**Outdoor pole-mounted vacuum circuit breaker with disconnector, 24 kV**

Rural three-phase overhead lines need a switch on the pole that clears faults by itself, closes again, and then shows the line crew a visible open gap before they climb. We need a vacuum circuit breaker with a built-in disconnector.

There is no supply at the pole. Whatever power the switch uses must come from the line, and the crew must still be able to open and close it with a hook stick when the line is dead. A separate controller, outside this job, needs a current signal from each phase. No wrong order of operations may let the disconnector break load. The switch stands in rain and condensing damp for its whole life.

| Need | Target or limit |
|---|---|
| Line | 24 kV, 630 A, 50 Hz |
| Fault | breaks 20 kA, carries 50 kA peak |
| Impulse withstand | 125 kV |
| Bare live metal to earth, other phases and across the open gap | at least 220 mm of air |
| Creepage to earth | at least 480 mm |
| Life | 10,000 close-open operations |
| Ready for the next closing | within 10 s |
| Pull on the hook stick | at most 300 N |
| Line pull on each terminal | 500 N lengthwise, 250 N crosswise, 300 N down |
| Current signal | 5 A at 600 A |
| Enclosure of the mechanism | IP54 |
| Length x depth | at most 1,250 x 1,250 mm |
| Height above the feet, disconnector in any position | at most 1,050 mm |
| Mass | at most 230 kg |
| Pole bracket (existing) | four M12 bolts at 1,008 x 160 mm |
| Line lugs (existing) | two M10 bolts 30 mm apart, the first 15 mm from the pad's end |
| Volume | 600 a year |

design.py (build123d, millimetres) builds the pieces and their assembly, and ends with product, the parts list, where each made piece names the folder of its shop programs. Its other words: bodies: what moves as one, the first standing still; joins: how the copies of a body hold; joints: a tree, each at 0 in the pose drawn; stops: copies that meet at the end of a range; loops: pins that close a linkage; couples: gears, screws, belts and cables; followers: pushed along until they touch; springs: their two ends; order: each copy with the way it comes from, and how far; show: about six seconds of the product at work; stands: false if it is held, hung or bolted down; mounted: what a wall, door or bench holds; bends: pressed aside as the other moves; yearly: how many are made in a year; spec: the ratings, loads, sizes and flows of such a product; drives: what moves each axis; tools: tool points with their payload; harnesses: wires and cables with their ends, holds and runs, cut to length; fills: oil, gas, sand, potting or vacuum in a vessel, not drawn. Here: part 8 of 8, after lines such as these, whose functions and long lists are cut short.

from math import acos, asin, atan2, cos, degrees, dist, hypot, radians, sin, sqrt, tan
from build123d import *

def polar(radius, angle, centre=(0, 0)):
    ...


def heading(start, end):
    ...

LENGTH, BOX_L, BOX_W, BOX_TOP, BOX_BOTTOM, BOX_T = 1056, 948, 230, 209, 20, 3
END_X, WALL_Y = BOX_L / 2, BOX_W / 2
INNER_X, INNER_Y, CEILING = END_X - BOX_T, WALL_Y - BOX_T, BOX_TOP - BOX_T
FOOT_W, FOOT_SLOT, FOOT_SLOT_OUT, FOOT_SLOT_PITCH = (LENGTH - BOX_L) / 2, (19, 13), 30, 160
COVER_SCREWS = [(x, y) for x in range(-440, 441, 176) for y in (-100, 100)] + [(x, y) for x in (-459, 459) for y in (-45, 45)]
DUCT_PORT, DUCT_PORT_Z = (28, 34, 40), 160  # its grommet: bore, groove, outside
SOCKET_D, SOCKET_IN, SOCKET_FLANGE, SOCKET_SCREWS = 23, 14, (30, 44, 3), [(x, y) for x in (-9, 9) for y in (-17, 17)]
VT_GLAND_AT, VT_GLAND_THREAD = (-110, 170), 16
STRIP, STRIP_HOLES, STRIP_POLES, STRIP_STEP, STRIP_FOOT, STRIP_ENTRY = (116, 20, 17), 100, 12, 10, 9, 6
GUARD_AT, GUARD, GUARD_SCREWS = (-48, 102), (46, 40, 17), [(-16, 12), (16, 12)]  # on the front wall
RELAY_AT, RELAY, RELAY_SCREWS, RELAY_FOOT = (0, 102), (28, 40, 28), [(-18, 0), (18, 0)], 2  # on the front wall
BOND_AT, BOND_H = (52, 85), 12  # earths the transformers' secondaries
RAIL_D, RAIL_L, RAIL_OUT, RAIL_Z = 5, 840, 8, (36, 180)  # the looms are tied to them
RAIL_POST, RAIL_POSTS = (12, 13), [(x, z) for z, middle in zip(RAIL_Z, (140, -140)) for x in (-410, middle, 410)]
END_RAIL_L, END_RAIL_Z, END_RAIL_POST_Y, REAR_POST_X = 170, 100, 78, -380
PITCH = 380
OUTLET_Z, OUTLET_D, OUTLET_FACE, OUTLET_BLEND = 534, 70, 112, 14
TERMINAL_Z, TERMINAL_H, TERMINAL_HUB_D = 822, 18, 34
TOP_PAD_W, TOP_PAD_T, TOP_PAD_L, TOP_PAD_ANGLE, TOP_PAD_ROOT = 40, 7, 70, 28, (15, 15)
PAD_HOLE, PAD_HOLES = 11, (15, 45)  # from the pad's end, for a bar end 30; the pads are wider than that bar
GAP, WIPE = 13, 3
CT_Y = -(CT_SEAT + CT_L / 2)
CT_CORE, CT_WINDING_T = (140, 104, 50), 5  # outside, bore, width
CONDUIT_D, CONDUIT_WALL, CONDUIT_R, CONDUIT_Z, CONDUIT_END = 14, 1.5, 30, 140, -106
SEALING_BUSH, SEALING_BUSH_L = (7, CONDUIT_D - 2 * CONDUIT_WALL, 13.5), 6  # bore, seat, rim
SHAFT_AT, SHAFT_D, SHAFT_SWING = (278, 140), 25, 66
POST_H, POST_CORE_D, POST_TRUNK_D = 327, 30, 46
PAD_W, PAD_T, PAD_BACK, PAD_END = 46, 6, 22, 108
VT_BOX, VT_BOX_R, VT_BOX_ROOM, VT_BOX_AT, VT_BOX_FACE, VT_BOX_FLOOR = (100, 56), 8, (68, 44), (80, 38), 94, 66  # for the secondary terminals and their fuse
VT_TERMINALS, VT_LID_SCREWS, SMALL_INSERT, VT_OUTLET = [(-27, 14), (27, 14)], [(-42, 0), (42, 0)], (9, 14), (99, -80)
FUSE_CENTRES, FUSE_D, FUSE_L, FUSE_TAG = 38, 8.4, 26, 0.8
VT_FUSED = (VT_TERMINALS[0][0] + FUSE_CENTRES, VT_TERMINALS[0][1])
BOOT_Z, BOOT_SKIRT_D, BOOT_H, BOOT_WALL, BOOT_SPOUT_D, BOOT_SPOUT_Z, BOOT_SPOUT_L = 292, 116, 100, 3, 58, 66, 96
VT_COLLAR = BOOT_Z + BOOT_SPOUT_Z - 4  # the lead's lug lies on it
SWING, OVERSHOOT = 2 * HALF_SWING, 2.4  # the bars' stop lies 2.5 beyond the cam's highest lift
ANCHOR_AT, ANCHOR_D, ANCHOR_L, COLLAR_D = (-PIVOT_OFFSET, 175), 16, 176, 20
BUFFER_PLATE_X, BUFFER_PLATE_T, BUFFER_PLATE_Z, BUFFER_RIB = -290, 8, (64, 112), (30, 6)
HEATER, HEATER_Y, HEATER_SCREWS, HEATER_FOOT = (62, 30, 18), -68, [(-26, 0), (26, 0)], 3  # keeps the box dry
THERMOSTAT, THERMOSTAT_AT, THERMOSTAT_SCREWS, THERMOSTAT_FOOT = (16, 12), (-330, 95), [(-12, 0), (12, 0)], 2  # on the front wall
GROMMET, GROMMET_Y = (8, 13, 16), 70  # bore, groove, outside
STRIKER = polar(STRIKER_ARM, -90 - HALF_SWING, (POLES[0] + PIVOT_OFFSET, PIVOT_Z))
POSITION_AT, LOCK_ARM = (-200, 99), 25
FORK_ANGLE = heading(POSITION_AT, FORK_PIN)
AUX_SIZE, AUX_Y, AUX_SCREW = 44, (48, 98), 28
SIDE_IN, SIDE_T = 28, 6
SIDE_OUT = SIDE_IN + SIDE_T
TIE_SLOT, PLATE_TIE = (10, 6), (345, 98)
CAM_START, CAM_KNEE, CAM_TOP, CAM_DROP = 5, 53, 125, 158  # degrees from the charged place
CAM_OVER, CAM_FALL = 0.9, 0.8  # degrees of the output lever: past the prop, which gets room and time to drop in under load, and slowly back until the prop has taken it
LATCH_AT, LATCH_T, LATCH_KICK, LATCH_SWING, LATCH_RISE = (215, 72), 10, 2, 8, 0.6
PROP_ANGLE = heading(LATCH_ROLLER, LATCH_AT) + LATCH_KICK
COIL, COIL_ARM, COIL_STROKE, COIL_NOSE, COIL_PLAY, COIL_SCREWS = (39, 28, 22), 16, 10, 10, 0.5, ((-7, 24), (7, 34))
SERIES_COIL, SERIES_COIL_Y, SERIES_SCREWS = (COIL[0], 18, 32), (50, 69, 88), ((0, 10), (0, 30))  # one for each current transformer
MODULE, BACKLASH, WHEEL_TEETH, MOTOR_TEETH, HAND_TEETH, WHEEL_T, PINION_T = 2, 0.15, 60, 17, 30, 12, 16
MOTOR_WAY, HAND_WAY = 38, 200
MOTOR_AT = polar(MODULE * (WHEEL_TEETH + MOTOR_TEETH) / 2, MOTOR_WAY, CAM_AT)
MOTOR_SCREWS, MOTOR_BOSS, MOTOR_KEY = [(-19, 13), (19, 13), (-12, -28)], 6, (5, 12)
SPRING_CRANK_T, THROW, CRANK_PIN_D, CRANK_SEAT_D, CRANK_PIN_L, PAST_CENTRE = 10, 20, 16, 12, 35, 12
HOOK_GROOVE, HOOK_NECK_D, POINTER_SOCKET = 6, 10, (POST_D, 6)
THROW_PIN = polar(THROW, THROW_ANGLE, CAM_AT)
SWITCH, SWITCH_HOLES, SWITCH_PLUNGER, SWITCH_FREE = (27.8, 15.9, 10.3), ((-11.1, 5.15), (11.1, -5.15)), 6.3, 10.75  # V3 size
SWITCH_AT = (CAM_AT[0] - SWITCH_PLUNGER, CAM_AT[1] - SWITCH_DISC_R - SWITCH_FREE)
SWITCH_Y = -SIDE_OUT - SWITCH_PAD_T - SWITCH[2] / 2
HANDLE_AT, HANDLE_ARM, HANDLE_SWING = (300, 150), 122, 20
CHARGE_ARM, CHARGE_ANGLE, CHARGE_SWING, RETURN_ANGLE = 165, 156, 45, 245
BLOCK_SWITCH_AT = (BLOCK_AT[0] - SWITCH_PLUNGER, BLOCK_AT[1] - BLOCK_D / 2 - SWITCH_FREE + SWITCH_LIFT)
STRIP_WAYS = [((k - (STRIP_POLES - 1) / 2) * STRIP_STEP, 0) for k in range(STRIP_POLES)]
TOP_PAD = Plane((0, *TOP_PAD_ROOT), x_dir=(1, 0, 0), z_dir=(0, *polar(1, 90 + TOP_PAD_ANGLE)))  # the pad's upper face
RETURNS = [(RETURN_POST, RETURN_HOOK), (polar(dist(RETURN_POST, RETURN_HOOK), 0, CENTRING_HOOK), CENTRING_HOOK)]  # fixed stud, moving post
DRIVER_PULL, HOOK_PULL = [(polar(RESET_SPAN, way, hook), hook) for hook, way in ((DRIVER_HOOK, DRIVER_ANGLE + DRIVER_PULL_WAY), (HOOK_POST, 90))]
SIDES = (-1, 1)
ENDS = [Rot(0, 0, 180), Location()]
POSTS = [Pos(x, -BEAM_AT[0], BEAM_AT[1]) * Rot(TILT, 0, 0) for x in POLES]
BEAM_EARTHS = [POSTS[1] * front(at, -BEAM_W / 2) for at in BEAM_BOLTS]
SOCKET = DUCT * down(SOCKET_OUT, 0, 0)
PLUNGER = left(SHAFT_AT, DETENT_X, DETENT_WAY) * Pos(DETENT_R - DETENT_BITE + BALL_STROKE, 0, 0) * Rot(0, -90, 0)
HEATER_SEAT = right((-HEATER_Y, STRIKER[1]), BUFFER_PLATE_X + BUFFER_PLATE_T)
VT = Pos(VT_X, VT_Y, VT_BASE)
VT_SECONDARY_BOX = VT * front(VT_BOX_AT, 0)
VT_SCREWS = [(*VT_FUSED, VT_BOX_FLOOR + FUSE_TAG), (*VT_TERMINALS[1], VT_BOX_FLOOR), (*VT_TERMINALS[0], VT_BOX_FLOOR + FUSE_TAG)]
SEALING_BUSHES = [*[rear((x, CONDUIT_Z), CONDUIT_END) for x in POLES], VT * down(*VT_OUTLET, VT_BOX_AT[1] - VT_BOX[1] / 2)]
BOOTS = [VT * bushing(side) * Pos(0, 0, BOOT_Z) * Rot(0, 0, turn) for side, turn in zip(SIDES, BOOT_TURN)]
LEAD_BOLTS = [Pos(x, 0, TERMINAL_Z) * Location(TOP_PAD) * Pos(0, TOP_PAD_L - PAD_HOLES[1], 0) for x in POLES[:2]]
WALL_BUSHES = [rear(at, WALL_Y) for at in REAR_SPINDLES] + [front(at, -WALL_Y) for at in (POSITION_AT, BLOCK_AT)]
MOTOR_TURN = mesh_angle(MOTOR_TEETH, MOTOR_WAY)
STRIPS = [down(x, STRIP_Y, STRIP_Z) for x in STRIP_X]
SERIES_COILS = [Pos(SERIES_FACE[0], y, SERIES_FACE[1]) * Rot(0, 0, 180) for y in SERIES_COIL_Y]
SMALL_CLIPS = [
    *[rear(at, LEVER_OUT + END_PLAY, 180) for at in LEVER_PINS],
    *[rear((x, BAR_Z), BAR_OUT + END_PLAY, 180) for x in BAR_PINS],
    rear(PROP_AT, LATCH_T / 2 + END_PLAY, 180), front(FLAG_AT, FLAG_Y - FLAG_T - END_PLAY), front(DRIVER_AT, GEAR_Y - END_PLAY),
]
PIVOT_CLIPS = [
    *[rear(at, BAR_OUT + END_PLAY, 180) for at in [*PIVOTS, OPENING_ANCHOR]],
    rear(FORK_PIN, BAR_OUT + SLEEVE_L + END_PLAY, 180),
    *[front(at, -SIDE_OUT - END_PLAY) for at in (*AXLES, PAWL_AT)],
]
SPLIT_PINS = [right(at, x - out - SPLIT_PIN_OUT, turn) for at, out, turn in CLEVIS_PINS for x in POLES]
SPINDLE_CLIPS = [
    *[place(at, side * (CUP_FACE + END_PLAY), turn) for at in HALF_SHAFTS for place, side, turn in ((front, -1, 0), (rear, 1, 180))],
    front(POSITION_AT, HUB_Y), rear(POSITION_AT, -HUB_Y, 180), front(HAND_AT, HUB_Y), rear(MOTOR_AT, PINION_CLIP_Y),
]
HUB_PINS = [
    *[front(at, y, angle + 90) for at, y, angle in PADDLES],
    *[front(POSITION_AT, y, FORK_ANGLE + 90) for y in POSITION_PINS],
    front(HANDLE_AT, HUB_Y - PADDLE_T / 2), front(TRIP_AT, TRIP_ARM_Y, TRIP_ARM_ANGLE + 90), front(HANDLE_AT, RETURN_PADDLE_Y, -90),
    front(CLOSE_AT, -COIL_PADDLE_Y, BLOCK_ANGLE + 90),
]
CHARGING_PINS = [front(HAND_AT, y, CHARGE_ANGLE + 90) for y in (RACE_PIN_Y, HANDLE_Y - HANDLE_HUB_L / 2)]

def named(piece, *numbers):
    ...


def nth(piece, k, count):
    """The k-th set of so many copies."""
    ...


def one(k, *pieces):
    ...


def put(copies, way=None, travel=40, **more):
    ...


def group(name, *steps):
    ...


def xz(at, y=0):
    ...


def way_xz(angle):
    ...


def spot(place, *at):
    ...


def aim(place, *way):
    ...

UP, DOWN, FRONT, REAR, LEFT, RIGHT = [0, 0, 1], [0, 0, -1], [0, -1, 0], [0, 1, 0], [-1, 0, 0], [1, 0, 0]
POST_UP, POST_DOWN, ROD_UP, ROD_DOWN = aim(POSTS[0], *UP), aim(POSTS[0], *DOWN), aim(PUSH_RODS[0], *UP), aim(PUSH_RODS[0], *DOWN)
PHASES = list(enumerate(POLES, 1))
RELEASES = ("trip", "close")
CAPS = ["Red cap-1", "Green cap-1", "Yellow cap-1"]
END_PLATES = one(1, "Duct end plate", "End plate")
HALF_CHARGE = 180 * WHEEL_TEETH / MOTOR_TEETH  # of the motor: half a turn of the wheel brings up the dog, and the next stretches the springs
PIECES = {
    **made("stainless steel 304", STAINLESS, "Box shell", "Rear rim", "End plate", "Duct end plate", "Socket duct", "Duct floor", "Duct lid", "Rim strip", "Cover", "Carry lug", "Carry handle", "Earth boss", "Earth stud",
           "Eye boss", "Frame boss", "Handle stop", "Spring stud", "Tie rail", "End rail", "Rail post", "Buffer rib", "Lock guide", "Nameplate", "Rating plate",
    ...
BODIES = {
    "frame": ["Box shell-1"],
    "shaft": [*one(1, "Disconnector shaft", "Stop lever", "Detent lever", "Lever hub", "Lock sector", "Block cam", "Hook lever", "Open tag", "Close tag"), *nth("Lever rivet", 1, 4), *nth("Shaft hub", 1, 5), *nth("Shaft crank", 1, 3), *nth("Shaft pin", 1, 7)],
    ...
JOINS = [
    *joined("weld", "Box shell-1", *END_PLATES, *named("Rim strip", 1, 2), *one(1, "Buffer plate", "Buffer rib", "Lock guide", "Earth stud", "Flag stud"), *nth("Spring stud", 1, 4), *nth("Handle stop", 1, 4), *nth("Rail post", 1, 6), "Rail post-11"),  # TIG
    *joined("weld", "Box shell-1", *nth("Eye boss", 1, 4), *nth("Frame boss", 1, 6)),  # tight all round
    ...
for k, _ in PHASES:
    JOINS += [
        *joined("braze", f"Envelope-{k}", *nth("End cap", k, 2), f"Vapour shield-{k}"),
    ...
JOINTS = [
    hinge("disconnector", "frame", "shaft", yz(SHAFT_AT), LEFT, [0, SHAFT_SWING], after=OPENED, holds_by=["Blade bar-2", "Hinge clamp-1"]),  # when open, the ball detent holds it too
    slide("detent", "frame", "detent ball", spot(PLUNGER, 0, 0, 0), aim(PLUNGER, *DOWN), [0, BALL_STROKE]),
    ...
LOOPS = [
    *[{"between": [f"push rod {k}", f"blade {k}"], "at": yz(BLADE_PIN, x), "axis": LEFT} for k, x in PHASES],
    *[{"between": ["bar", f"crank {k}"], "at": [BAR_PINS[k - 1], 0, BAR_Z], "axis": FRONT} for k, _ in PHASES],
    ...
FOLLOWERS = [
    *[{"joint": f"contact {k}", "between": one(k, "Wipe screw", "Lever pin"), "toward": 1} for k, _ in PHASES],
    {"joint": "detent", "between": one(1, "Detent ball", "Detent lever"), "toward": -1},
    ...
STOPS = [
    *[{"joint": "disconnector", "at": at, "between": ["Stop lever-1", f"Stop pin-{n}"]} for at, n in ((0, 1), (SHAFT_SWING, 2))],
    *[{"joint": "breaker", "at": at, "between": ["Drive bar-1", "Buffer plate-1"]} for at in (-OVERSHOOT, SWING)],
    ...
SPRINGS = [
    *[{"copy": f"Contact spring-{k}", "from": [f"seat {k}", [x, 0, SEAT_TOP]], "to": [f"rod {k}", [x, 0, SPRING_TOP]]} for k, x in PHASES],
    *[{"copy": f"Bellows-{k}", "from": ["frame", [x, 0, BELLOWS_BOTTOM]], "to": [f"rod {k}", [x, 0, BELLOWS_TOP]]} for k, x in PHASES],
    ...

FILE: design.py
def ties(rail, bundle, *places, first=1):
    """Cable ties along a rail; the loom lies on the side that faces the strips."""
    y, z = polar((RAIL_D + bundle) / 2, 55 if rail == 1 else -55, (RAIL_OUT - INNER_Y, RAIL_Z[rail - 1]))
    return {f"t{n}": {"tie": f"Tie rail-{rail}", "at": [x, y, z], "along": RIGHT} for n, x in enumerate(places, first)}


def end_ties(rail, bundle, *places, first=1):
    """The same on an end rail; the loom lies on its inner side."""
    x = SIDES[rail - 1] * (INNER_X - RAIL_OUT - (RAIL_D + bundle) / 2)
    return {f"e{n}": {"tie": f"End rail-{rail}", "at": [x, y, END_RAIL_Z], "along": REAR} for n, y in enumerate(places, first)}


def strip_end(k, side, poles):
    """Ferrules in the inner (1) or outer (-1) row of a terminal strip; where two wires of 0.75 meet, they share a twin ferrule."""
    pins = {str(n): spot(STRIPS[k - 1], STRIP_WAYS[n - 1][0], -side * STRIP[1] / 2, STRIP_ENTRY) for n in poles}
    return {"on": f"Terminal strip-{k}", "by": "ferrule", "at": [sum(values) / len(pins) for values in zip(*pins.values())], "out": [0, side, 0], "row": RIGHT, "pins": pins, "fitted_in_place": True}


def strip_ends(k, side, last=12):
    """A loom breaks out to a strip four poles at a time."""
    return {f"strip {k}{part}": strip_end(k, side, range(first, min(first + 3, last) + 1)) for part, first in zip("abc", (1, 5, 9))}


def clamp(k, pole):
    return f"strip {k}{'abc'[(pole - 1) // 4]}.{pole}"


def bush_hold(k):
    bush = SEALING_BUSHES[k - 1]
    return {"bush": {"by": f"Sealing bush-{k}", "at": spot(bush, 0, 0, -SEALING_BUSH_L / 2), "along": aim(bush, *UP)}}


def lead(copy, at, out):
    return {"on": copy, "by": "lead", "at": at, "out": out}


def tabs(copy, at, side):
    """The two tabs at one end of a microswitch."""
    return {"on": copy, "by": "spade 4.8", "at": [at[0] + side * SWITCH[0] / 2, SWITCH_Y, at[1]], "out": [side, 0, 0], "row": UP, "pitch": 8}


# Supplies and loads
#   Line, 24 kV 630 A: top terminal, interrupter, flexible link, lower conductor, hinge clamp, blade, fixed contact.
#   Voltage transformer: 20 kV 25 mA from the left and middle top terminals; it gives 220 V 2.3 A through the fuse on its own terminal and strip 1 to socket pin 7, against the earthed pin 8.
#   Current transformers, 5 A: each passes its overcurrent coil and the protector to socket pin 1, 2 or 3; pin 4 leads back to the star point, which is bridged on strip 1 and earthed by one wire.
#     The controller's input closes each loop; without it the unplugged socket does, or the protector if the cable is open, so the coils trip on a short circuit in every case.
#   The controller stands apart, fuses each load and gives 220 V back against pins 10 and 18:
#     pin 9, motor, 0.6 A, through the cut-off switch; pin 12, trip coil, 1.5 A, through an auxiliary contact;
#     pin 11, closing coil, 1.5 A, through the anti-pump relay, an auxiliary contact, the cut-off switch's second circuit (springs charged) and the block switch (blades at an end).
#     Once the breaker has closed, an auxiliary contact sets that relay, which holds itself for as long as the command stands.
#   Pins 13 and 14 report the breaker's position, and pin 17 is live until the springs are charged; pins 15 and 16 feed the self-limiting heater through the thermostat and strip 1, 220 V 0.07 A.
COLOURS = ("red", "grey", "white")
CT_WIRES = [(f"CT{k}" if n == 1 else "EARTH", f"ct.{n}", 2 * k - 2 + n, f"2.5 mm2 {colour if n == 1 else 'black'}", 5) for k, colour in enumerate(COLOURS, 1) for n in (1, 2)]  # net, end, pole, wire, amps
CT_WAYS = [((-320, -215), ["t1", 107, "t2", 165, [-180, -85, 160], [-182, -40, 105]]), ((-60, -120), ["t1", 62, "t2", 165, [-152, -84, 160], [-162, -40, 105]]),
           ((320, 205, 90, -25, -95), ["t1", 117, "t2", 117, "t3", 117, "t4", 75, "t5", 168, [-128, -84, 160], [-142, -40, 105]])]  # ties, and the run from the first
VT_WIRES = [("VT L", "vt.1", 7, "1.5 mm2 brown", 2.3), ("EARTH", "vt.2", 8, "1.5 mm2 blue", 2.3)]
LEAD_WAYS = [(378, [[-466, 228, 785], [-459, 196, 824], [-436, 163, 856], [-402, 120, 877]]), (388, [[108, 228, 790], [116, 185, 828], [80, 130, 872], [42, 95, 880]])]  # free length, and where it is led
HARNESSES = [
    *[{"name": f"Primary lead {k}", "after": "VT nut-4",
       "ends": {"bushing": {"on": f"VT stem-{k}", "by": "ring M8", "at": spot(boot, 0, 0, VT_COLLAR - BOOT_Z), "out": aim(boot, *RIGHT), "row": aim(boot, *UP)},
                "pole": {"on": f"Lead bolt-{k}", "by": "ring M10", "at": spot(bolt, 0, 0, 0), "out": aim(bolt, *polar(1, turn), 0), "row": aim(bolt, *UP), "fitted_in_place": True}},
       "runs": [{"via": ["bushing", length, spot(boot, BOOT_SPOUT_L, 0, BOOT_SPOUT_Z), *points, "pole"], "cover": "red sleeve"}],
       "cables": [{"kind": "1x6 silicone sheathed cable", "d": 7, "from": "bushing", "to": "pole", "cores": [[f"L{k}", "1", "1", "red", 0.025]]}]}
      for k, boot, bolt, turn, (length, points) in zip((1, 2), BOOTS, LEAD_BOLTS, (100, 60), LEAD_WAYS)],
    *[{"name": f"Current transformer {k}", "after": "CT nut-3",
       "ends": {"ct": lead(f"CT winding-{k}", [x, CT_Y, OUTLET_Z - CT_CORE[0] / 2 - CT_WINDING_T], DOWN), "strip": strip_end(1, 1, (2 * k - 1, 2 * k))},
       "holds": {**bush_hold(k), **ties(2, 8, *places)},
       "runs": [["ct", 396, [x, CT_Y, CONDUIT_Z + CONDUIT_R], [x, CT_Y + 9, CONDUIT_Z + 9], [x, CT_Y + CONDUIT_R, CONDUIT_Z], "bush", 90,
                 [x + (places[0] - x) / 4, CONDUIT_END + 16, CONDUIT_Z + 14], *onward, "strip"]],
       "wires": [[net, end, f"strip.{pole}", wire, amps] for net, end, pole, wire, amps in CT_WIRES[2 * k - 2:2 * k]]}
      for (k, x), (places, onward) in zip(PHASES, CT_WAYS)],
    {"name": "Supply", "after": "VT terminal screw-2",
     "ends": {"vt": {"on": "VT terminal screw-1", "by": "ring M5", "at": spot(VT_SECONDARY_BOX, VT_OUTLET[0] - VT_BOX_AT[0], VT_FUSED[1], VT_BOX_FLOOR + FUSE_TAG), "out": DOWN, "row": FRONT, "fitted_in_place": True,
                     "pins": {str(n): spot(VT_SECONDARY_BOX, *at) for n, at in enumerate(VT_SCREWS[:2], 1)}},
              "strip": strip_end(1, 1, (7, 8))},
     "holds": {**bush_hold(4), "gland": {"by": "Supply gland-1", "at": xz(VT_GLAND_AT, WALL_Y + 8), "along": FRONT}},
     "runs": [{"via": ["vt", 32, "bush", 160, spot(VT, *VT_OUTLET, -30), xz(VT_GLAND_AT, WALL_Y + 45), "gland"], "cover": "sleeve"},
              ["gland", 265, [-110, 0, 172], [-116, -40, 140], [-122, -38, 95], "strip"]],
     "wires": [[net, end, f"strip.{pole}", wire, amps] for net, end, pole, wire, amps in VT_WIRES]},
    {"name": "Mechanism", "after": "CT nut-3",
     "ends": {**strip_ends(2, 1), **{f"coil {k}": lead(f"Overcurrent coil-{k}", spot(coil, -25, 0, SERIES_COIL[2] / 2), UP) for k, coil in enumerate(SERIES_COILS, 1)},
              "switch": tabs("Cut-off switch-1", SWITCH_AT, -1), "charged": tabs("Cut-off switch-1", SWITCH_AT, 1), "block": tabs("Block switch-1", BLOCK_SWITCH_AT, 1),
              "motor": lead("Motor case-1", [MOTOR_AT[0] + 145, -SIDE_OUT - MOTOR_BOSS - 25, MOTOR_AT[1] - 40], RIGHT),
              "trip": lead("Release coil-1", [292, SIDE_IN - COIL[2], 92.5], FRONT), "close": lead("Release coil-2", [291, SIDE_IN - COIL[2], 160], FRONT)},
     "holds": {**{name: {"at": [x, -50, 48], "along": RIGHT} for name, x in (("y0", 160), ("y1", 200))},
               **ties(1, 12, 285, 345), **ties(1, 10, 382, first=4), "t3": {"tie": "Front plate-1", "at": xz(PLATE_TIE, 3 - SIDE_IN), "along": RIGHT},
               **end_ties(2, 8, -40, 35), "y2": {"at": [420, SERIES_COIL_Y[1], END_RAIL_Z], "along": LEFT}},
     "runs": [["strip 2a", 90, [98, -47, 54], "y0", 41, "y1", 110, "t1", 61, "t2", 38, "t4", 150, [420, -85, 70], [436, -70, 120], "motor"],
              ["strip 2b", 50, [134, -45, 58], "y0"], ["strip 2c", 50, [174, -45, 58], "y1"], ["y0", 70, [146, -41, 70], "switch"], ["y1", 93, [246, -46, 68], "charged"], ["t2", 125, [370, -75, 70], [350, -48, 92], "block"],
              ["t4", 142, [412, -92, 44], [440, -86, 56], [452, -72, 88], "e1", 76, "e2", 55, "y2"], *[["y2", 74, f"coil {k}"] for k, _ in PHASES],
              ["t2", 149, [382, -75, 62], [378, -35, 92], "t3", 78, [305, -21, 89], "trip"], ["t3", 122, [326, -22, 120], [300, -21, 154], "close"]],
     "wires": [["MOTOR", clamp(2, 7), "switch.1", "0.75 mm2 brown", 0.6], ["MOTOR ON", "switch.2", clamp(2, 12), "0.75 mm2 orange", 0.6],
               ["MOTOR ON", clamp(2, 12), "motor.1", "0.75 mm2 orange", 0.6], ["COM", clamp(2, 8), "motor.2", "0.75 mm2 blue", 0.6],
               ["CLOSE OPEN", clamp(2, 9), "charged.1", "0.75 mm2 grey", 1.5], ["CLOSE CHARGED", "charged.2", "block.1", "0.75 mm2 grey", 1.5],
               ["CLOSE COIL", "block.2", "close.1", "0.75 mm2 grey", 1.5], ["COM", clamp(2, 10), "close.2", "0.75 mm2 blue", 1.5],
               ["TRIP COIL", clamp(2, 11), "trip.1", "0.75 mm2 violet", 1.5], ["COM", clamp(2, 10), "trip.2", "0.75 mm2 blue", 1.5],
               *[[net, clamp(2, 2 * k - 2 + n), f"coil {k}.{n}", f"1.5 mm2 {colour}", 5] for k, colour in enumerate(COLOURS, 1) for n, net in ((1, f"CT{k}"), (2, f"CT{k} OUT"))]]},
    {"name": "Control", "after": "CT nut-3",
     "ends": {"socket": {"on": "Control socket-1", "by": "ferrule", "at": spot(SOCKET, 0, 0, -SOCKET_IN), "out": UP, "fitted_in_place": True,  # the crimped contacts go down the duct and click into the socket before it is screwed on
                         "pins": {str(n + 1): spot(SOCKET, *(polar(9, 30 * n) if n < 12 else polar(4.5, 60 * n)), -SOCKET_IN) for n in range(18) if n not in (4, 5)}},
              "aux": {"on": "Auxiliary switch case-1", "by": "ferrule", "at": [POSITION_AT[0] - AUX_SIZE / 2, GROMMET_Y, POSITION_AT[1]], "out": LEFT, "row": REAR, "pitch": 5.5, "fitted_in_place": True},
              "earth": {"on": "Earth screw-1", "by": "ring M5", "at": xz(BOND_AT, BOND_H - INNER_Y), "out": DOWN, "row": REAR},
              "relay": {"on": "Anti-pump relay-1", "by": "ferrule", "at": [RELAY_AT[0], 8 - INNER_Y, RELAY_AT[1] - RELAY[1] / 2], "out": DOWN, "row": RIGHT, "pitch": 6, "fitted_in_place": True},
              "protector": {"on": "CT protector-1", "by": "ferrule", "at": [GUARD_AT[0], 10 - INNER_Y, GUARD_AT[1] - GUARD[1] / 2], "out": DOWN, "row": RIGHT, "pitch": 6, "fitted_in_place": True},
              "thermostat": {"on": "Thermostat-1", "by": "spade 4.8", "at": xz(THERMOSTAT_AT, THERMOSTAT[1] - INNER_Y), "out": REAR, "row": RIGHT, "pitch": 9},
              "heater": lead("Heater-1", spot(HEATER_SEAT, 0, HEATER[1] / 2, 5), DOWN), **strip_ends(1, -1, 10), **strip_ends(2, -1)},
     "holds": {"y": {"at": [-450, 0, 138], "along": DOWN}, **end_ties(1, 13, -45), **end_ties(1, 7, 40, first=2), **ties(1, 16, -365, -205, -90), **ties(1, 13, 30, first=4), **ties(1, 16, -245, first=6),
               **ties(1, 16, -162, first=8), **ties(1, 11, 102, first=9),
               "t5": {"by": "Grommet-1", "at": [BUFFER_PLATE_X + BUFFER_PLATE_T / 2, GROMMET_Y, STRIKER[1]], "along": RIGHT},
               "t7": {"tie": "Rail post-11", "at": [REAR_POST_X, INNER_Y - RAIL_POST[1] - 3.5, END_RAIL_Z], "along": RIGHT}},
     "runs": [["socket", 115, [-488, 0, 148], [-INNER_X, 0, DUCT_PORT_Z], "y", 64, "e1", 145, [-440, -80, 82], [-408, -94, 50], "t1", 121, "t6", 41, "t2", 44, "t8", 73, "t3", 122, [-30, -92, 44], "t4", 73, "t9"],
              ["t2", 85, [-175, -97, 60], "strip 1a"], ["t8", 56, [-135, -97, 60], "strip 1b"], ["t8", 85, [-106, -97, 60], "strip 1c"],
              ["t4", 85, [88, -97, 60], "strip 2a"], ["t9", 58, [129, -97, 60], "strip 2b"], ["t9", 95, [168, -97, 60], "strip 2c"],
              ["t3", 62, "protector"], ["t4", 44, "earth"], ["t4", 64, "relay"], ["t6", 78, "heater"], ["t1", 95, [-340, -70, 60], "thermostat"],
              ["y", 65, "e2", 108, "t7", 102, "t5", 65, "aux"]],
     "wires": [*[[net, start, end, f"2.5 mm2 {colour}", 5] for k, colour in enumerate(COLOURS, 1) for net, start, end in (
                   (f"CT{k}", clamp(1, 2 * k - 1), clamp(2, 2 * k - 1)), (f"CT{k} OUT", clamp(2, 2 * k), f"protector.{2 * k - 1}"), (f"CT{k} OUT", f"protector.{2 * k}", f"socket.{k}"))],
               ["EARTH", "socket.4", clamp(1, 2), "2.5 mm2 black", 5], ["EARTH", "protector.7", clamp(1, 4), "2.5 mm2 black", 5], ["EARTH", clamp(1, 6), "earth.1", "2.5 mm2 green-yellow"],
               *[[net, clamp(1, pole), f"socket.{pole}", wire, amps] for net, _, pole, wire, amps in VT_WIRES],
               ["MOTOR", "socket.9", clamp(2, 7), "0.75 mm2 brown", 0.6], ["COM", "socket.10", clamp(2, 8), "0.75 mm2 blue", 0.6], ["COM", "socket.18", clamp(2, 10), "0.75 mm2 blue", 1.5],
               ["MOTOR ON", clamp(2, 12), "socket.17", "0.75 mm2 orange", 0.01],
               ["CLOSE", "socket.11", "relay.1", "0.75 mm2 white", 1.5], ["CLOSE", "relay.1", "aux.7", "0.75 mm2 white", 0.01],
               ["CLOSE ONCE", "relay.2", "aux.1", "0.75 mm2 white", 1.5], ["CLOSE OPEN", "aux.2", clamp(2, 9), "0.75 mm2 grey", 1.5],
               ["HAS CLOSED", "aux.8", "relay.3", "0.75 mm2 red", 0.01], ["COM", "relay.4", clamp(2, 10), "0.75 mm2 blue", 0.01],
               ["TRIP", "socket.12", "aux.3", "0.75 mm2 pink", 1.5], ["TRIP COIL", "aux.4", clamp(2, 11), "0.75 mm2 violet", 1.5],
               ["SIGNAL", "socket.13", "aux.5", "0.75 mm2 black", 0.1], ["IS CLOSED", "socket.14", "aux.6", "0.75 mm2 orange", 0.1],
               ["HEAT", "socket.15", "thermostat.1", "0.75 mm2 brown", 0.07], ["HEAT ON", "thermostat.2", clamp(1, 9), "0.75 mm2 orange", 0.07],
               ["HEAT ON", clamp(1, 9), "heater.1", "0.75 mm2 silicone brown", 0.07],
               ["HEAT RETURN", "socket.16", clamp(1, 10), "0.75 mm2 blue", 0.07], ["HEAT RETURN", clamp(1, 10), "heater.2", "0.75 mm2 silicone blue", 0.07]]},
]


def clip(piece, number):
    """An E-clip is pushed on from its closed side."""
    places = {"Pin clip": SMALL_CLIPS, "Pivot clip": PIVOT_CLIPS, "Spindle clip": SPINDLE_CLIPS}[piece]
    return put(f"{piece}-{number}", aim(places[number - 1], *FRONT), 18)


def inside(copies, *moves):
    """It comes up through the open bottom of the box; the moves lead from its place to above that opening."""
    return put(copies, path=[*map(list, moves), [0, 0, -BOX_TOP]])


def hub_pin(number, side=1):
    return put(f"Hub pin-{number}", aim(HUB_PINS[number - 1], side, 0, 0), 24)


def split_pin(number):
    return put(f"Split pin-{number}", aim(SPLIT_PINS[number - 1], *RIGHT), 24)


def pole_steps(k):
    """The interrupter is brazed, jacketed and cast in; link and drive rod go in from below."""
    return [
        group(f"lower cap {k}", put(f"End cap-{2 * k - 1}"), put(nth("Guide stud", k, 2), DOWN)),
        group(f"moving end {k}", put(f"Moving stem-{k}"), put(f"Moving contact-{k}", UP), put(f"Bellows shield-{k}", DOWN, 130), put(f"Bellows-{k}", DOWN, 130),
              put(f"End shield-{2 * k - 1}", DOWN, 60), put(f"@lower cap {k}", DOWN, 60)),
        group(f"fixed end {k}", put(f"End cap-{2 * k}"), put([f"Getter-{k}", f"End shield-{2 * k}"], DOWN), put(f"Fixed stem-{k}", DOWN, 90)),
        group(f"drive rod {k}", put(named("Rod socket", k, k + 3)), put(f"Drive rod-{k}", in_place="poured")),
        group(f"spring guide {k}", put(f"Spring guide-{k}"), put(f"Setting nut-{k}", UP)),
        group(f"pole {k}", put(f"Envelope-{k}"), put(f"Vapour shield-{k}", UP, 130), put(f"@fixed end {k}", UP, 80), put(f"Contact-{k}", DOWN, 110), put(f"@moving end {k}", DOWN, 110),
              put(f"Stem guide-{k}", DOWN, 60), put(nth("Guide washer", k, 2), DOWN), put(nth("Guide nut", k, 2), DOWN),
              put(f"Buffer layer-{k}", in_place="poured"),  # here and below, silicone is moulded under pressure
              put([f"Lower conductor-{k}", *nth("Foot insert", k, 4)], DOWN), put(f"Pole housing-{k}", in_place="poured"),
              put(f"Stem clamp-{k}", DOWN, 380), put(f"Flexible link-{k}", DOWN, 360), put(f"Link washer-{k}", DOWN, 320), put(f"Link screw-{k}", DOWN, 340),
              put(f"Stem washer-{k}", DOWN, 360), put(f"Rod stud-{k}", DOWN, 390), put(f"@drive rod {k}", DOWN, 320),
              put(f"@spring guide {k}", DOWN, 70), put(f"Rod diaphragm-{k}", DOWN, 150),
              put(f"Contact spring-{k}", DOWN, 115), put(f"Spring seat-{k}", DOWN, 55), put(f"Wipe screw-{k}", DOWN), put(f"Wipe nut-{k}", DOWN),
              put(f"Stud nut-{k}", UP, 55), put(f"Top terminal-{k}", UP), put(f"Clamp bolt-{k}", LEFT), put(f"Clamp washer-{k}", RIGHT, 20), put(f"Clamp nut-{k}", RIGHT, 20)),
        group(f"bell crank {k}", put(f"Crank hub-{k}"), put(f"Bell crank-{2 * k - 1}", FRONT), put(f"Bell crank-{2 * k}", REAR),
              *([put("Roller-1", RIGHT), put(nth("Roller spacer", 1, 2), RIGHT), put("Lever pin-4", FRONT, 45), clip("Pin clip", 4)] if k == 1 else [])),
        group(f"current transformer {k}", put(f"CT core-{k}"), put(f"CT winding-{k}", in_place="wound"), put(f"Core tag-{k}", UP), put(f"CT conduit-{k}", DOWN), put(f"CT screen-{k}", FRONT, 120),
              put(f"CT body-{k}", in_place="poured"), put(f"Sealing bush-{k}", REAR)),
        group(f"post {k}", put(f"Post core-{k}"), put(f"Post fitting-{2 * k - 1}", POST_DOWN), put(f"Post fitting-{2 * k}", POST_UP), put(f"Post sheds-{k}", in_place="poured"),
              put(f"Fixed contact-{k}", POST_UP), put(nth("Pad screw", k, 2), POST_UP, 80)),
        group(f"push rod {k}", put(f"Push core-{k}"), put(f"Push clevis-{k}", ROD_DOWN), put(f"Push socket-{k}", ROD_UP), put(f"Push sheds-{k}", in_place="poured"),
              put(f"Setting nut-{k + 3}", ROD_UP), put(f"Push eye-{k}", ROD_UP)),
        group(f"shaft crank {k}", put(f"Shaft crank-{k}"), put(f"Shaft hub-{k}", RIGHT)),
    ]


def blade_steps(k):
    near, far = (4 * k - 3, 4 * k - 1), (4 * k - 2, 4 * k)
    return [
        put(f"@post {k}", POST_UP), put(nth("Post screw", k, 2), POST_DOWN, 65),
        put(f"@push rod {k}", ROD_UP, 50), put(f"Push pin-{k}", RIGHT, 35), split_pin(k),
        put(f"Blade bar-{2 * k}", RIGHT), put(one(k, "Blade stay", "Blade spacer"), LEFT), put(f"Blade bar-{2 * k - 1}", LEFT), put(f"Blade pin-{k}", RIGHT, 35), split_pin(k + 3),
        put(named("Blade spring", *far), RIGHT), put(named("Blade washer", *far), RIGHT), put(nth("Blade bolt", k, 2), RIGHT, 90),
        put(named("Blade spring", *near), LEFT), put(named("Blade washer", *near), LEFT), put(nth("Blade nut", k, 2), LEFT), put(CAPS[k - 1], POST_UP, 50),
    ]


# Screws that have neither spring washer nor lock nut go in with thread locker, which also seals those in the box's walls.
# The wall bushes are bedded in sealant, and pins, teeth and blade contacts are greased. None of these is listed
ORDER = [
    *[group(f"tie rail {k}", put(f"Tie rail-{k}"), put(f"Rail post-{3 * k - 1}", RIGHT, 580), put(f"Rail post-{3 * k - 2}", LEFT), put(f"Rail post-{3 * k}", RIGHT)) for k in (1, 2)],
    *[group(f"end rail {k}", put(f"End rail-{k}"), put(f"Rail post-{2 * k + 5}", aim(end, *REAR)), put(f"Rail post-{2 * k + 6}", aim(end, *FRONT))) for k, end in enumerate(ENDS, 1)],
    group("left end", put("Duct end plate-1"), put("@end rail 1", RIGHT), put(one(1, "Socket duct", "Earth boss"), LEFT), put("Duct floor-1", DOWN, 20), put("Duct lid-1", UP)),
    group("right end", put("End plate-1"), put("@end rail 2", LEFT), put(["Rating plate-1", "Earth boss-2"], RIGHT)),

    group("box", put("Box shell-1"), put("Rear rim-1", DOWN), inside(nth("Handle stop", 1, 4), (0, -60, 0)),
          *[inside(nth("Eye boss", k, 2), (0, -20 * side, 0)) for k, side in enumerate(SIDES, 1)], inside("Frame boss-5"), inside("Frame boss-6", (0, 20, 0)), inside("@tie rail 2", (0, 30, 0)),
          put("Buffer plate-1", LEFT, 200), put("Buffer rib-1", LEFT, 210), inside(nth("Frame boss", 1, 4), (0, 30, 0)),
          put(named("Rim strip", 1, 2), DOWN), put(nth("Cover nut", 1, len(COVER_SCREWS)), path=[[0, 0, 7], [BOX_L, 0, 0]]),
          put([*nth("Spring stud", 1, 4), "Flag stud-1", "Rail post-11"], FRONT), inside(["@tie rail 1", "Earth stud-1"], (0, 30, 0)), put("@left end", LEFT), put("@right end", RIGHT),
          put(one(1, "Nameplate", "Position dial", "Charge dial"), REAR), put("Lock guide-1", FRONT)),
    *[group(f"carry handle {k}", put(f"Carry handle-{k}"), put(f"Carry lug-{2 * k - 1}", aim(end, *REAR), 20), put(f"Carry lug-{2 * k}", aim(end, *FRONT), 20)) for k, end in enumerate(ENDS, 1)],
    put("@box"), put("@carry handle 1", LEFT), put("@carry handle 2", RIGHT),
    *[put(f"Earth {piece}-{k}", way, 20) for k, way in ((1, LEFT), (2, RIGHT)) for piece in ("washer", "bolt")],
    put(nth("Lifting eye", 1, 4), UP),
    *[group(f"wall bush {k}", put(f"Wall bush-{k}"), put(f"Spindle seal-{k}", aim(bush, *UP), 10)) for k, bush in enumerate(WALL_BUSHES, 1)],
    *[put(f"@wall bush {k}", aim(bush, *UP), 15) for k, bush in enumerate(WALL_BUSHES, 1)],
    put(nth("Conduit gland", 1, 3), FRONT), put("Supply gland-1", REAR), inside("Duct grommet-1", (40, 0, 0)),
    inside([*nth("Bush nut", 1, 4), "Supply gland nut-1"], (0, -30, 0)), inside([*named("Bush nut", 5, 6), *nth("Conduit gland nut", 1, 3), "CT protector-1", "Thermostat-1", "Anti-pump relay-1"], (0, 30, 0)),
    inside([*named("Protector screw", 1, 2), *named("Thermostat screw", 1, 2), *named("Relay screw", 1, 2), "Earth screw-1"], (0, 30, 0)), inside(["Grommet-1", "Heater-1"], (20, 0, 0), (0, 10, 0)), inside(named("Heater screw", 1, 2), (30, 0, 0), (0, 10, 0)),

    # Poles, insulators and the disconnector's frame are built aside
    *[step for k, _ in PHASES for step in pole_steps(k)],
    group("stop lever", put("Stop lever-1"), put("Shaft hub-4", RIGHT), put("Detent lever-1", RIGHT)),
    group("hook lever", put("Lever hub-1"), put("Lock sector-1", RIGHT), put("Hook lever-1", LEFT), put(one(1, "Open tag", "Close tag"), LEFT), put(nth("Lever rivet", 1, 4), LEFT)),
    *[group(f"arm {k}", put(f"Arm web-{k}"), put([f"Arm flange-{k}", *pins], aim(end, *LEFT)), put(f"Shaft boss-{k}", aim(end, *RIGHT))) for k, end, pins in zip((1, 2), ENDS, ([*named("Stop pin", 1, 2), "Detent lug-1"], []))],
    group("disconnector frame", put("Beam-1"), put("@arm 1", LEFT, 50), put("@arm 2", RIGHT, 50), put(named("Beam boss", 1, 2), aim(BEAM_EARTHS[0], *UP)), put(named("Sling lug", 1, 2), REAR),
          put("Shaft bush-1", LEFT), put("Shaft bush-2", RIGHT), put(named("Grease nipple", 1, 2), UP),
          put(one(1, "Detent plunger", "Detent ball"), aim(PLUNGER, *UP)), put("Plunger nut-1", aim(PLUNGER, *UP)), put("Plunger nut-2", aim(PLUNGER, *DOWN), 22),
          put(named("Beam washer", 1, 2), aim(BEAM_EARTHS[0], *UP)), put(named("Frame bolt", 5, 6), aim(BEAM_EARTHS[0], *UP))),
    put("@disconnector frame", FRONT), put(nth("Frame washer", 1, 4), FRONT, 20), put(nth("Frame bolt", 1, 4), FRONT, 25),

    # Poles and their bell cranks
    put(nth("Pole gasket", 1, 3), UP), *[put(f"@pole {k}", UP, 90) for k, _ in PHASES],
    group("middle cheeks", put("Cheek-3"), put(["Anchor bar-1", "Hanger-1"], REAR, 80), put("Cheek-4", REAR, 80)),
    group("right cheeks", put("Cheek-5"), put("Hanger-2", REAR), put("Cheek-6", REAR)),
    put("@middle cheeks", DOWN, 200), *[put(cheeks, path=[[0, 0, -100], [inward, 0, 0], [0, 0, -100]]) for cheeks, inward in (("@right cheeks", -15), (named("Cheek", 1, 2), 9))],
    *[inside(nth(piece, k, 4), (0, 0, -30), (-5 * x / PITCH, 0, -10)) for piece in ("Pole washer", "Pole bolt") for k, x in PHASES],
    put("Buffer rod-1", LEFT, 20), put("Buffer body-1", RIGHT, 50), put("Buffer nut-1", RIGHT, 70),
    *[put(f"@bell crank {k}", DOWN, 160) for k, _ in PHASES], put([*nth("Pivot pin", 1, 3), *nth("Lever pin", 1, 3)], FRONT, 52),
    *[clip(piece, k) for piece in ("Pivot clip", "Pin clip") for k, _ in PHASES],
    inside(one(1, "Counter case", "Counter rod"), (120, 0, 0)), put(named("Counter screw", 1, 2), DOWN, 120),

    # The spring mechanism is built on the bench and goes in from below
    group("output lever", put("Crank hub-4"), put("Output lever-1", FRONT), put("Output lever-2", REAR), put("Roller-2", RIGHT), put(nth("Roller spacer", 2, 2), RIGHT),
          put("Lever pin-5", FRONT, 45), clip("Pin clip", 5)),
    group("cam shaft", put("Cam shaft-1"), put("Cam key-1", RIGHT, 10), put("Cam-1", FRONT, 70), put("Cam sleeve-1", FRONT, 60), put("Cam sleeve-2", REAR, 70)),
    group("prop", put("Prop-1"), put("Prop post-1", FRONT)),
    group("trip latch", put("Trip latch-1"), put("Spring post-3", FRONT), put("@prop", way_xz(PROP_ANGLE + 180)), put("Prop pin-1", FRONT), clip("Pin clip", 10)),
    group("trip shaft", put("Trip shaft-1"), put("Paddle-1", FRONT, 70), hub_pin(1), put("Short spring post-3", FRONT)),
    group("close shaft", put("Close shaft-1"), put("Paddle-2", FRONT, 70), hub_pin(3), put("Short spring post-4", FRONT), put("Block lever-1", FRONT), hub_pin(12)),
    group("drive pawl", put("Drive pawl-1"), put(["Drive pawl pin-1", "Stub post-1"], REAR)),
    group("wheel", put("Charging wheel-1"), put(["Cam bush-1", "Wheel post-1", "@drive pawl"], REAR), clip("Pin clip", 12), put("Reset spring-4", way_xz(heading(*DRIVER_PULL) - 90), 10)),
    group("closing hook", put("Closing hook-1"), put(["Hook hub-1", "Stub post-2"], REAR)),
    *[group(f"half-shaft bearing {n}", put(f"Cup housing-{n}"), put(f"Half-shaft bearing-{n}", FRONT)) for n in range(1, 5)],
    group("pawl", put("Holding pawl-1"), put("Short spring post-5", REAR)),
    group("trip arm", put("Trip arm-1"), put("Trip bar-1", REAR)),
    *[group(f"cam bearing {k}", put(f"Bearing housing-{k}"), put(one(k, "Needle cup", "Needle cage"), FRONT)) for k in (1, 2)],
    group("rear crank", put("Rear crank-1"), put("Crank pin-1", REAR)),
    group("front crank", put("Front crank-1"), put("Crank pin-2", FRONT)),
    group("hand pinion", put("Hand pinion-1"), put("Roller clutch-1", REAR), put("Clutch race-1", REAR)),
    group("front plate", put("Front plate-1"), put(["@cam bearing 1", *named("Short spring post", 1, 2, 6), *named("Spring post", 1, 2)], REAR),
          put([*nth("Housing screw", 1, 3), "@half-shaft bearing 1", "@half-shaft bearing 2"], FRONT),
          put(one(1, "Motor case", "Motor shaft"), FRONT, 100), put(nth("Motor screw", 1, 3), REAR),
          put(named("Switch pad", 1, 2), FRONT), *[put(one(1, f"{name} switch", f"{name} plunger"), FRONT) for name in ("Cut-off", "Block")], put(nth("Switch screw", 1, 4), FRONT)),
    group("mechanism", put("Rear plate-1"), put(["Pinion bush-1", "Spring post-4", "@half-shaft bearing 3", "@half-shaft bearing 4"], REAR), put(["@cam bearing 2", "Spindle bush-1", *nth("Pillar", 1, 4)], FRONT),
          put([*nth("Plate bolt", 2, 4), *nth("Housing screw", 2, 3)], REAR),
          *[put(one(k, "Release coil", "Release plunger"), FRONT) for k in (1, 2)], put(nth("Coil screw", 1, 4), REAR), put(nth("Axle", 1, 3), REAR, 80),
          put(["Sleeve-3", "Latch sleeve-2"], FRONT, 70), put("@trip shaft", FRONT, 140), put("@close shaft", FRONT, 140), put(["@output lever", "@trip latch"], FRONT, 70),
          put(["Sleeve-2", "Latch sleeve-1"], FRONT), put("@cam shaft", FRONT, 110), put("@closing hook", FRONT), put("@front plate", FRONT, 100),
          put("Reset spring-1", path=[[0, 0, 8]]), put("Reset spring-2", RIGHT, 10), put("Trip latch spring-1", LEFT, 10), put("Latch spring-1", DOWN, 10), put("Latch spring-2", LEFT, 3),
          put(nth("Plate bolt", 1, 4), FRONT, 20), *[clip("Pivot clip", n) for n in (6, 7, 8)], *[clip("Spindle clip", n) for n in (1, 2, 3, 4)],
          put("@wheel", REAR, 70), put("Pawl lifter-1", REAR), put("Lifter screw-1", REAR),
          put("Motor key-1", way_xz(MOTOR_TURN), 8), put("Motor pinion-1", REAR), clip("Spindle clip", 8), put("@rear crank", REAR, 50), put("@front crank", FRONT), put(named("Crank cross pin", 1, 2), UP, 55),
          put("Sleeve-4", REAR), put("@pawl", REAR), put("Pawl axle-1", REAR, 100), clip("Pivot clip", 9), put("Reset spring-3", DOWN, 10),
          put("@trip arm", REAR, 60), hub_pin(10), put(named("Hand paddle", 1, 2), REAR), hub_pin(2, -1), hub_pin(4)),
    group("charge pointer", put("Pointer spindle-1"), put("Pointer fork-1", FRONT), put("Fork post-1", FRONT)), put("@charge pointer", FRONT),
    group("flag lever", put("Flag lever-1"), put("Flag pin-1", REAR)), inside("@flag lever", (0, -25, 0)), clip("Pin clip", 11), inside("Flag spring-1", (0, 0, 8), (0, -30, 0)),
    put("@mechanism", DOWN, 205), *[inside(nth("Hanger bolt", k, 2), (0, 22 * side, 0), (5, 0, 0)) for k, side in enumerate(SIDES, 1)],
    inside("Pointer pin-1", (0, POINTER_SOCKET[1] + 0.5, 0), (-12, 0, 0), (0, 0, -70), (0, -25, 0)),

    # Drive bars, spindles, handles and springs
    inside(one(1, "Auxiliary switch case", "Auxiliary switch rotor"), (0, -22, 0)), put(named("Auxiliary switch screw", 1, 2), REAR),
    put(named("Drive bar", 1, 2), DOWN, 70), put("Roller-3", DOWN, 50), put(nth("Roller spacer", 3, 2), DOWN, 50), put("Opening spring-1", DOWN, 170),
    put([*nth("Bar pin", 1, 4), "Fork pin-1"], FRONT, 62), put("Pivot pin-4", FRONT, 52), put("Sleeve-1", REAR, 20), *[clip("Pin clip", n) for n in (6, 7, 8, 9)], *[clip("Pivot clip", n) for n in (4, 5)],
    inside(named("Closing spring", 1, 2), xz(polar(45, heading(ANCHOR_AT, THROW_PIN) - 90)), (0, -9.3, 0)),
    inside("Position fork-1", xz(polar(25, FORK_ANGLE + 180)), (60, 0, 0)), put("Position spindle-1", REAR, 310), *[clip("Spindle clip", n) for n in (5, 6)],
    put("Lock lever-1", FRONT), *[hub_pin(n) for n in (6, 7, 8)], put("Lock bolt-1", RIGHT, 270), put("Driving pin-3", FRONT),
    group("rocker", put("Rocker-1"), put(named("Driving pin", 1, 2), FRONT)), *[group(f"return paddle {k}", put(f"Paddle-{k + 2}"), put(f"Return post-{k}", REAR)) for k in (1, 2)],
    inside("@rocker", (0, 0, -7), (-8.5, 0, -5), (0, 0, -40), (-90, 0, 0), (0, -16, 0)), inside("@hand pinion", (0, 5, 0), xz(polar(6, HAND_WAY))),
    inside("@return paddle 1", (0, 0, -32), (0, -9, 0)), inside("@return paddle 2", (0, 0, -15), (104, 0, 0), (0, -9, 0)),
    put(one(1, "Switching spindle", "Charging spindle"), REAR, 130), hub_pin(9, -1), hub_pin(11), hub_pin(5), put("Race pin-1", aim(CHARGING_PINS[0], *RIGHT)), clip("Spindle clip", 7),
    inside("Return spring-1", xz(polar(15, heading(*RETURNS[0]) - 90)), (0, -12, 0)), inside("Return spring-2", (0, 0, -15), (10, 0, 0), (0, -12, 0)),
    group("overcurrent coils", put("Coil shelf-1"), *[put(one(k, "Overcurrent coil", "Overcurrent plunger"), UP) for k, _ in PHASES], put(nth("Overcurrent coil screw", 1, 6), DOWN)),
    inside("@overcurrent coils", (45, 0, 0), (0, -6, 0)), inside(named("Shelf screw", 1, 2), (0, 15, 0), (40, 0, 0)),
    put(named("Pointer", 1, 2), REAR), put(named("Spindle washer", 1, 2), REAR), put(named("Spindle screw", 1, 2), REAR),
    group("switching handle", put("Switching handle-1"), put(one(2, "Open tag", "Close tag"), REAR), put(nth("Handle rivet", 1, 4), REAR)),
    group("charging handle", put("Charging handle-1"), put("Handle hub-1", FRONT), put("Charge tag-1", REAR), put(named("Handle rivet", 5, 6), REAR)),
    put(["@switching handle", "@charging handle"], REAR), put("Spindle washer-3", REAR), put("Spindle screw-3", REAR), put("Handle pin-1", aim(CHARGING_PINS[1], *RIGHT)),

    inside(named("Strip bracket", 1, 2), (0, 18, 0), (0, 0, -25), (0, 3, 0)), inside(nth("Strip bracket screw", 1, 4), (0, 30, 0)),
    put(named("Terminal strip", 1, 2), DOWN, 70), put([*nth("Strip screw", 1, 4), "Terminal bridge-1"], DOWN, 70),

    # Transformers and blades
    put(nth("CT gasket", 1, 3), FRONT, 200), *[put(f"@current transformer {k}", FRONT, 200) for k, _ in PHASES], put(nth("CT nut", 1, 3), FRONT, 50), put(nth("Hinge clamp", 1, 3), FRONT),
    put(nth("Clamp bolt", 2, 3), LEFT), put(nth("Clamp washer", 2, 3), RIGHT, 20), put(nth("Clamp nut", 2, 3), RIGHT, 20),
    put("Control socket-1", DOWN, 45), put(nth("Socket screw", 1, 4), DOWN),  # once the control loom's contacts are in it
    put("Block spring-1", FRONT), put("Block rod-1", FRONT, 135), group("block cam", put("Block cam-1"), put("Shaft hub-5", RIGHT)), put("@block cam", FRONT),
    put("@stop lever", RIGHT), *[put(f"@shaft crank {k}", DOWN) for k, _ in PHASES], put("Disconnector shaft-1", LEFT, 1020), put("@hook lever", LEFT, 150), put(nth("Shaft pin", 1, 7), DOWN),
    *[step for k, _ in PHASES for step in blade_steps(k)],
    group("VT bracket", put("VT bracket-1"), put("VT seat-1", UP), put("Bracket spacer-1", FRONT, 180), put("Bracket spacer-2", FRONT, 50)),
    group("VT base", put("VT base-1"), put(nth("VT bolt", 1, 4), UP)),
    *[group(f"core half {k}", put(f"VT core-{k}"), put(f"Core earth-{k}", DOWN), put(f"Core pad-{k}", in_place="poured")) for k in (1, 2)],
    group("voltage transformer", put("VT former-1"), *[put(f"VT {part}-1", in_place="wound") for part in ("secondary", "screen", "barrier", "primary")],
          put("@core half 1", LEFT, 80), put("@core half 2", RIGHT, 80), put("Core band-1", in_place="tied"),
          put("VT lead-1", LEFT, 30), put(["VT lead-2", "Start lead-1", "Finish lead-1"], RIGHT, 100), *[put(f"VT stem-{k}", aim(boot, *UP)) for k, boot in enumerate(BOOTS, 1)],
          put([*named("Secondary terminal", 1, 2), *nth("Foot insert", 4, 4)], DOWN), put(nth("Small insert", 1, 3), FRONT),
          put("VT body-1", in_place="poured"), put("Sealing bush-4", DOWN), put("@VT base", DOWN), put(nth("VT base bolt", 1, 4), DOWN)),
    put("@VT bracket", UP), put(named("Bracket washer", 1, 2), UP), put(named("Frame washer", 5, 6), UP), put(named("Bracket bolt", 1, 2), UP, 65),
    put("@voltage transformer", UP), put(nth("VT nut", 1, 4), DOWN),
    # Each primary lead goes under its nut first; the boot is slid down it from its free end, which then gets its lug and is bolted to the pole
    *[put(f"{piece}-{k}", aim(boot, *UP), 70) for piece in ("VT terminal nut", "VT boot") for k, boot in enumerate(BOOTS, 1)],
    put(named("Lead bolt", 1, 2), aim(LEAD_BOLTS[0], *UP)), *[put(named(piece, 1, 2), aim(LEAD_BOLTS[0], *DOWN), 15) for piece in ("Lead washer", "Lead nut")],
    put("Fuse link-1", FRONT), put(nth("VT terminal screw", 1, 3), FRONT), put("Lid gasket-1", FRONT), put("VT lid-1", FRONT), put(named("VT lid screw", 1, 2), FRONT),
    group("cover", put("Cover-1"), put(one(1, "Breather", "Sight glass"), DOWN), put(one(1, "Breather nut", "Sight glass nut"), UP)), put("Cover gasket-1", DOWN), put(nth("Cover ring", 1, len(COVER_SCREWS)), DOWN),
    put("@cover", DOWN), put(nth("Cover screw", 1, len(COVER_SCREWS)), DOWN),
]

LINE_HOLES = [spot(post, 0, PAD_HOLES[0] - PAD_END, POST_H + PAD_T) for post in POSTS]
product = {
    "name": "Outdoor pole-mounted vacuum circuit breaker, 24 kV 630 A, with disconnector",
    "yearly": 600,
    "pieces": PIECES,
    "bodies": BODIES,
    "joins": JOINS,
    "joints": JOINTS,
    "stops": STOPS,
    "loops": LOOPS,
    "couples": [
        {"follows": "wheel", "drive": "motor", "ratio": -MOTOR_TEETH / WHEEL_TEETH, "between": ["Charging wheel-1", "Motor pinion-1"]},
        {"follows": "hand pinion", "drive": "wheel", "ratio": -WHEEL_TEETH / HAND_TEETH, "between": ["Hand pinion-1", "Charging wheel-1"]},
    ],
    "followers": FOLLOWERS,
    "springs": SPRINGS,
    "bends": [one(k, "Rod diaphragm", "Drive rod") for k, _ in PHASES],
    "drives": [
        {"joint": "motor", "by": ["Motor case-1", "Motor shaft-1"], "rated": 12, "peak": 17, "speed": 162, "brake": True},  # the worm locks itself
        *[{"joint": f"{name} coil", "by": one(k, "Release coil", "Release plunger"), "rated": 25, "peak": 45, "speed": 700, "brake": False} for k, name in enumerate(RELEASES, 1)],
        *[{"joint": f"overcurrent {k}", "by": one(k, "Overcurrent coil", "Overcurrent plunger"), "rated": 15, "peak": 27, "speed": 500, "brake": False} for k, _ in PHASES],
    ],
    "tools": [{"on": f"Fixed contact-{k}", "at": LINE_HOLES[k - 1], "payload_kg": 30} for k, _ in PHASES],  # a line's weight on its pad
    "fills": [{"in": f"Envelope-{k}", "of": "vacuum", "litres": 0.6} for k, _ in PHASES],
    "harnesses": HARNESSES,
    "order": ORDER,
    "show": [
        {"move": {"trip coil": COIL_STROKE}, "seconds": 0.2},
        {"move": {"latch": -LATCH_SWING}, "seconds": 0.1},
        {"move": {"breaker": SWING}, "seconds": 0.3},
        {"move": {"latch": 0}, "seconds": 0.1},
        {"move": {"trip coil": 0}, "seconds": 0.1},
        {"move": {"disconnector": SHAFT_SWING}, "seconds": 1.8},
        {"move": {"disconnector": 0}, "seconds": 1.8},
        {"move": {"switching": -HANDLE_SWING}, "seconds": 0.4},
        {"move": {"cam": -CAM_KNEE, "breaker": -CAM_OVER}, "seconds": 0.2, "steady": True},
        {"move": {"cam": PAST_CENTRE - 180}, "seconds": 0.2, "steady": True},
        {"move": {"motor": HALF_CHARGE, "cam": PAST_CENTRE, "breaker": 0, "switching": 0, "charging": CHARGE_SWING}, "seconds": 0.6, "steady": True},
        {"move": {"motor": 2 * HALF_CHARGE, "charging": 0}, "seconds": 0.6, "steady": True},
        {"move": {"cam": 0}, "seconds": 0.1},
    ],
    "stands": False,
    "mounted": END_PLATES,
    "spec": {
        "volts": 24000, "amps": 630, "hz": 50, "ka": 20, "bil_kv": 125, "watts_lost": 180, "cooling": "AN", "ip": "IP54", "hot": {"Heater-1": 70},
        "mates": [  # the line pads have the holes of a bar end 30, but are 40 and 46 wide
            *[[f"Top terminal-{k}", "bar end 30", spot(Pos(x, 0, TERMINAL_Z) * Location(TOP_PAD), 0, TOP_PAD_L - PAD_HOLES[0], 0), list(TOP_PAD.z_dir)] for k, x in PHASES],
            *[[f"Fixed contact-{k}", "bar end 30", LINE_HOLES[k - 1], POST_UP] for k, _ in PHASES],
            ["Box shell-1", "gland hole M25", [0, -WALL_Y, CONDUIT_Z], FRONT],
            ["Box shell-1", "gland hole M16", xz(VT_GLAND_AT, WALL_Y), REAR],
            *[[plate, f"holes {FOOT_SLOT_PITCH}"] for plate in END_PLATES],
            *[[boss, "M12"] for boss in named("Earth boss", 1, 2)],
        ],
        "swap": {"pull": UP, "grip": "Lifting eye-1", "release": "four M12 bolts in the feet, and the line, earth and control connections", "live": False, "tools": True},
        "size": [1176, 1158, 870],
        "work": [
            {"drive": "breaker", "by": "spring", "out": "contact 2", "travel": GAP, "newtons": 2000},  # the contact spring's force when closed; to stay open, the three poles take only 460 N
            {"drive": "disconnector", "by": "arm", "out": "blade 2", "travel": 82, "newtons": 126000},  # the dry friction of all three blades on their tongues, which lasts for the first 6 degrees only
        ],
        "loads": [{"on": copy, "newtons": newtons, "way": way}  # the line's pull: lengthwise, crosswise and down
                  for copy, along in (("Top terminal-3", REAR), ("Fixed contact-2", FRONT)) for newtons, way in ((500, along), (250, RIGHT), (300, DOWN))],
        "grams": 186000,
    },
}
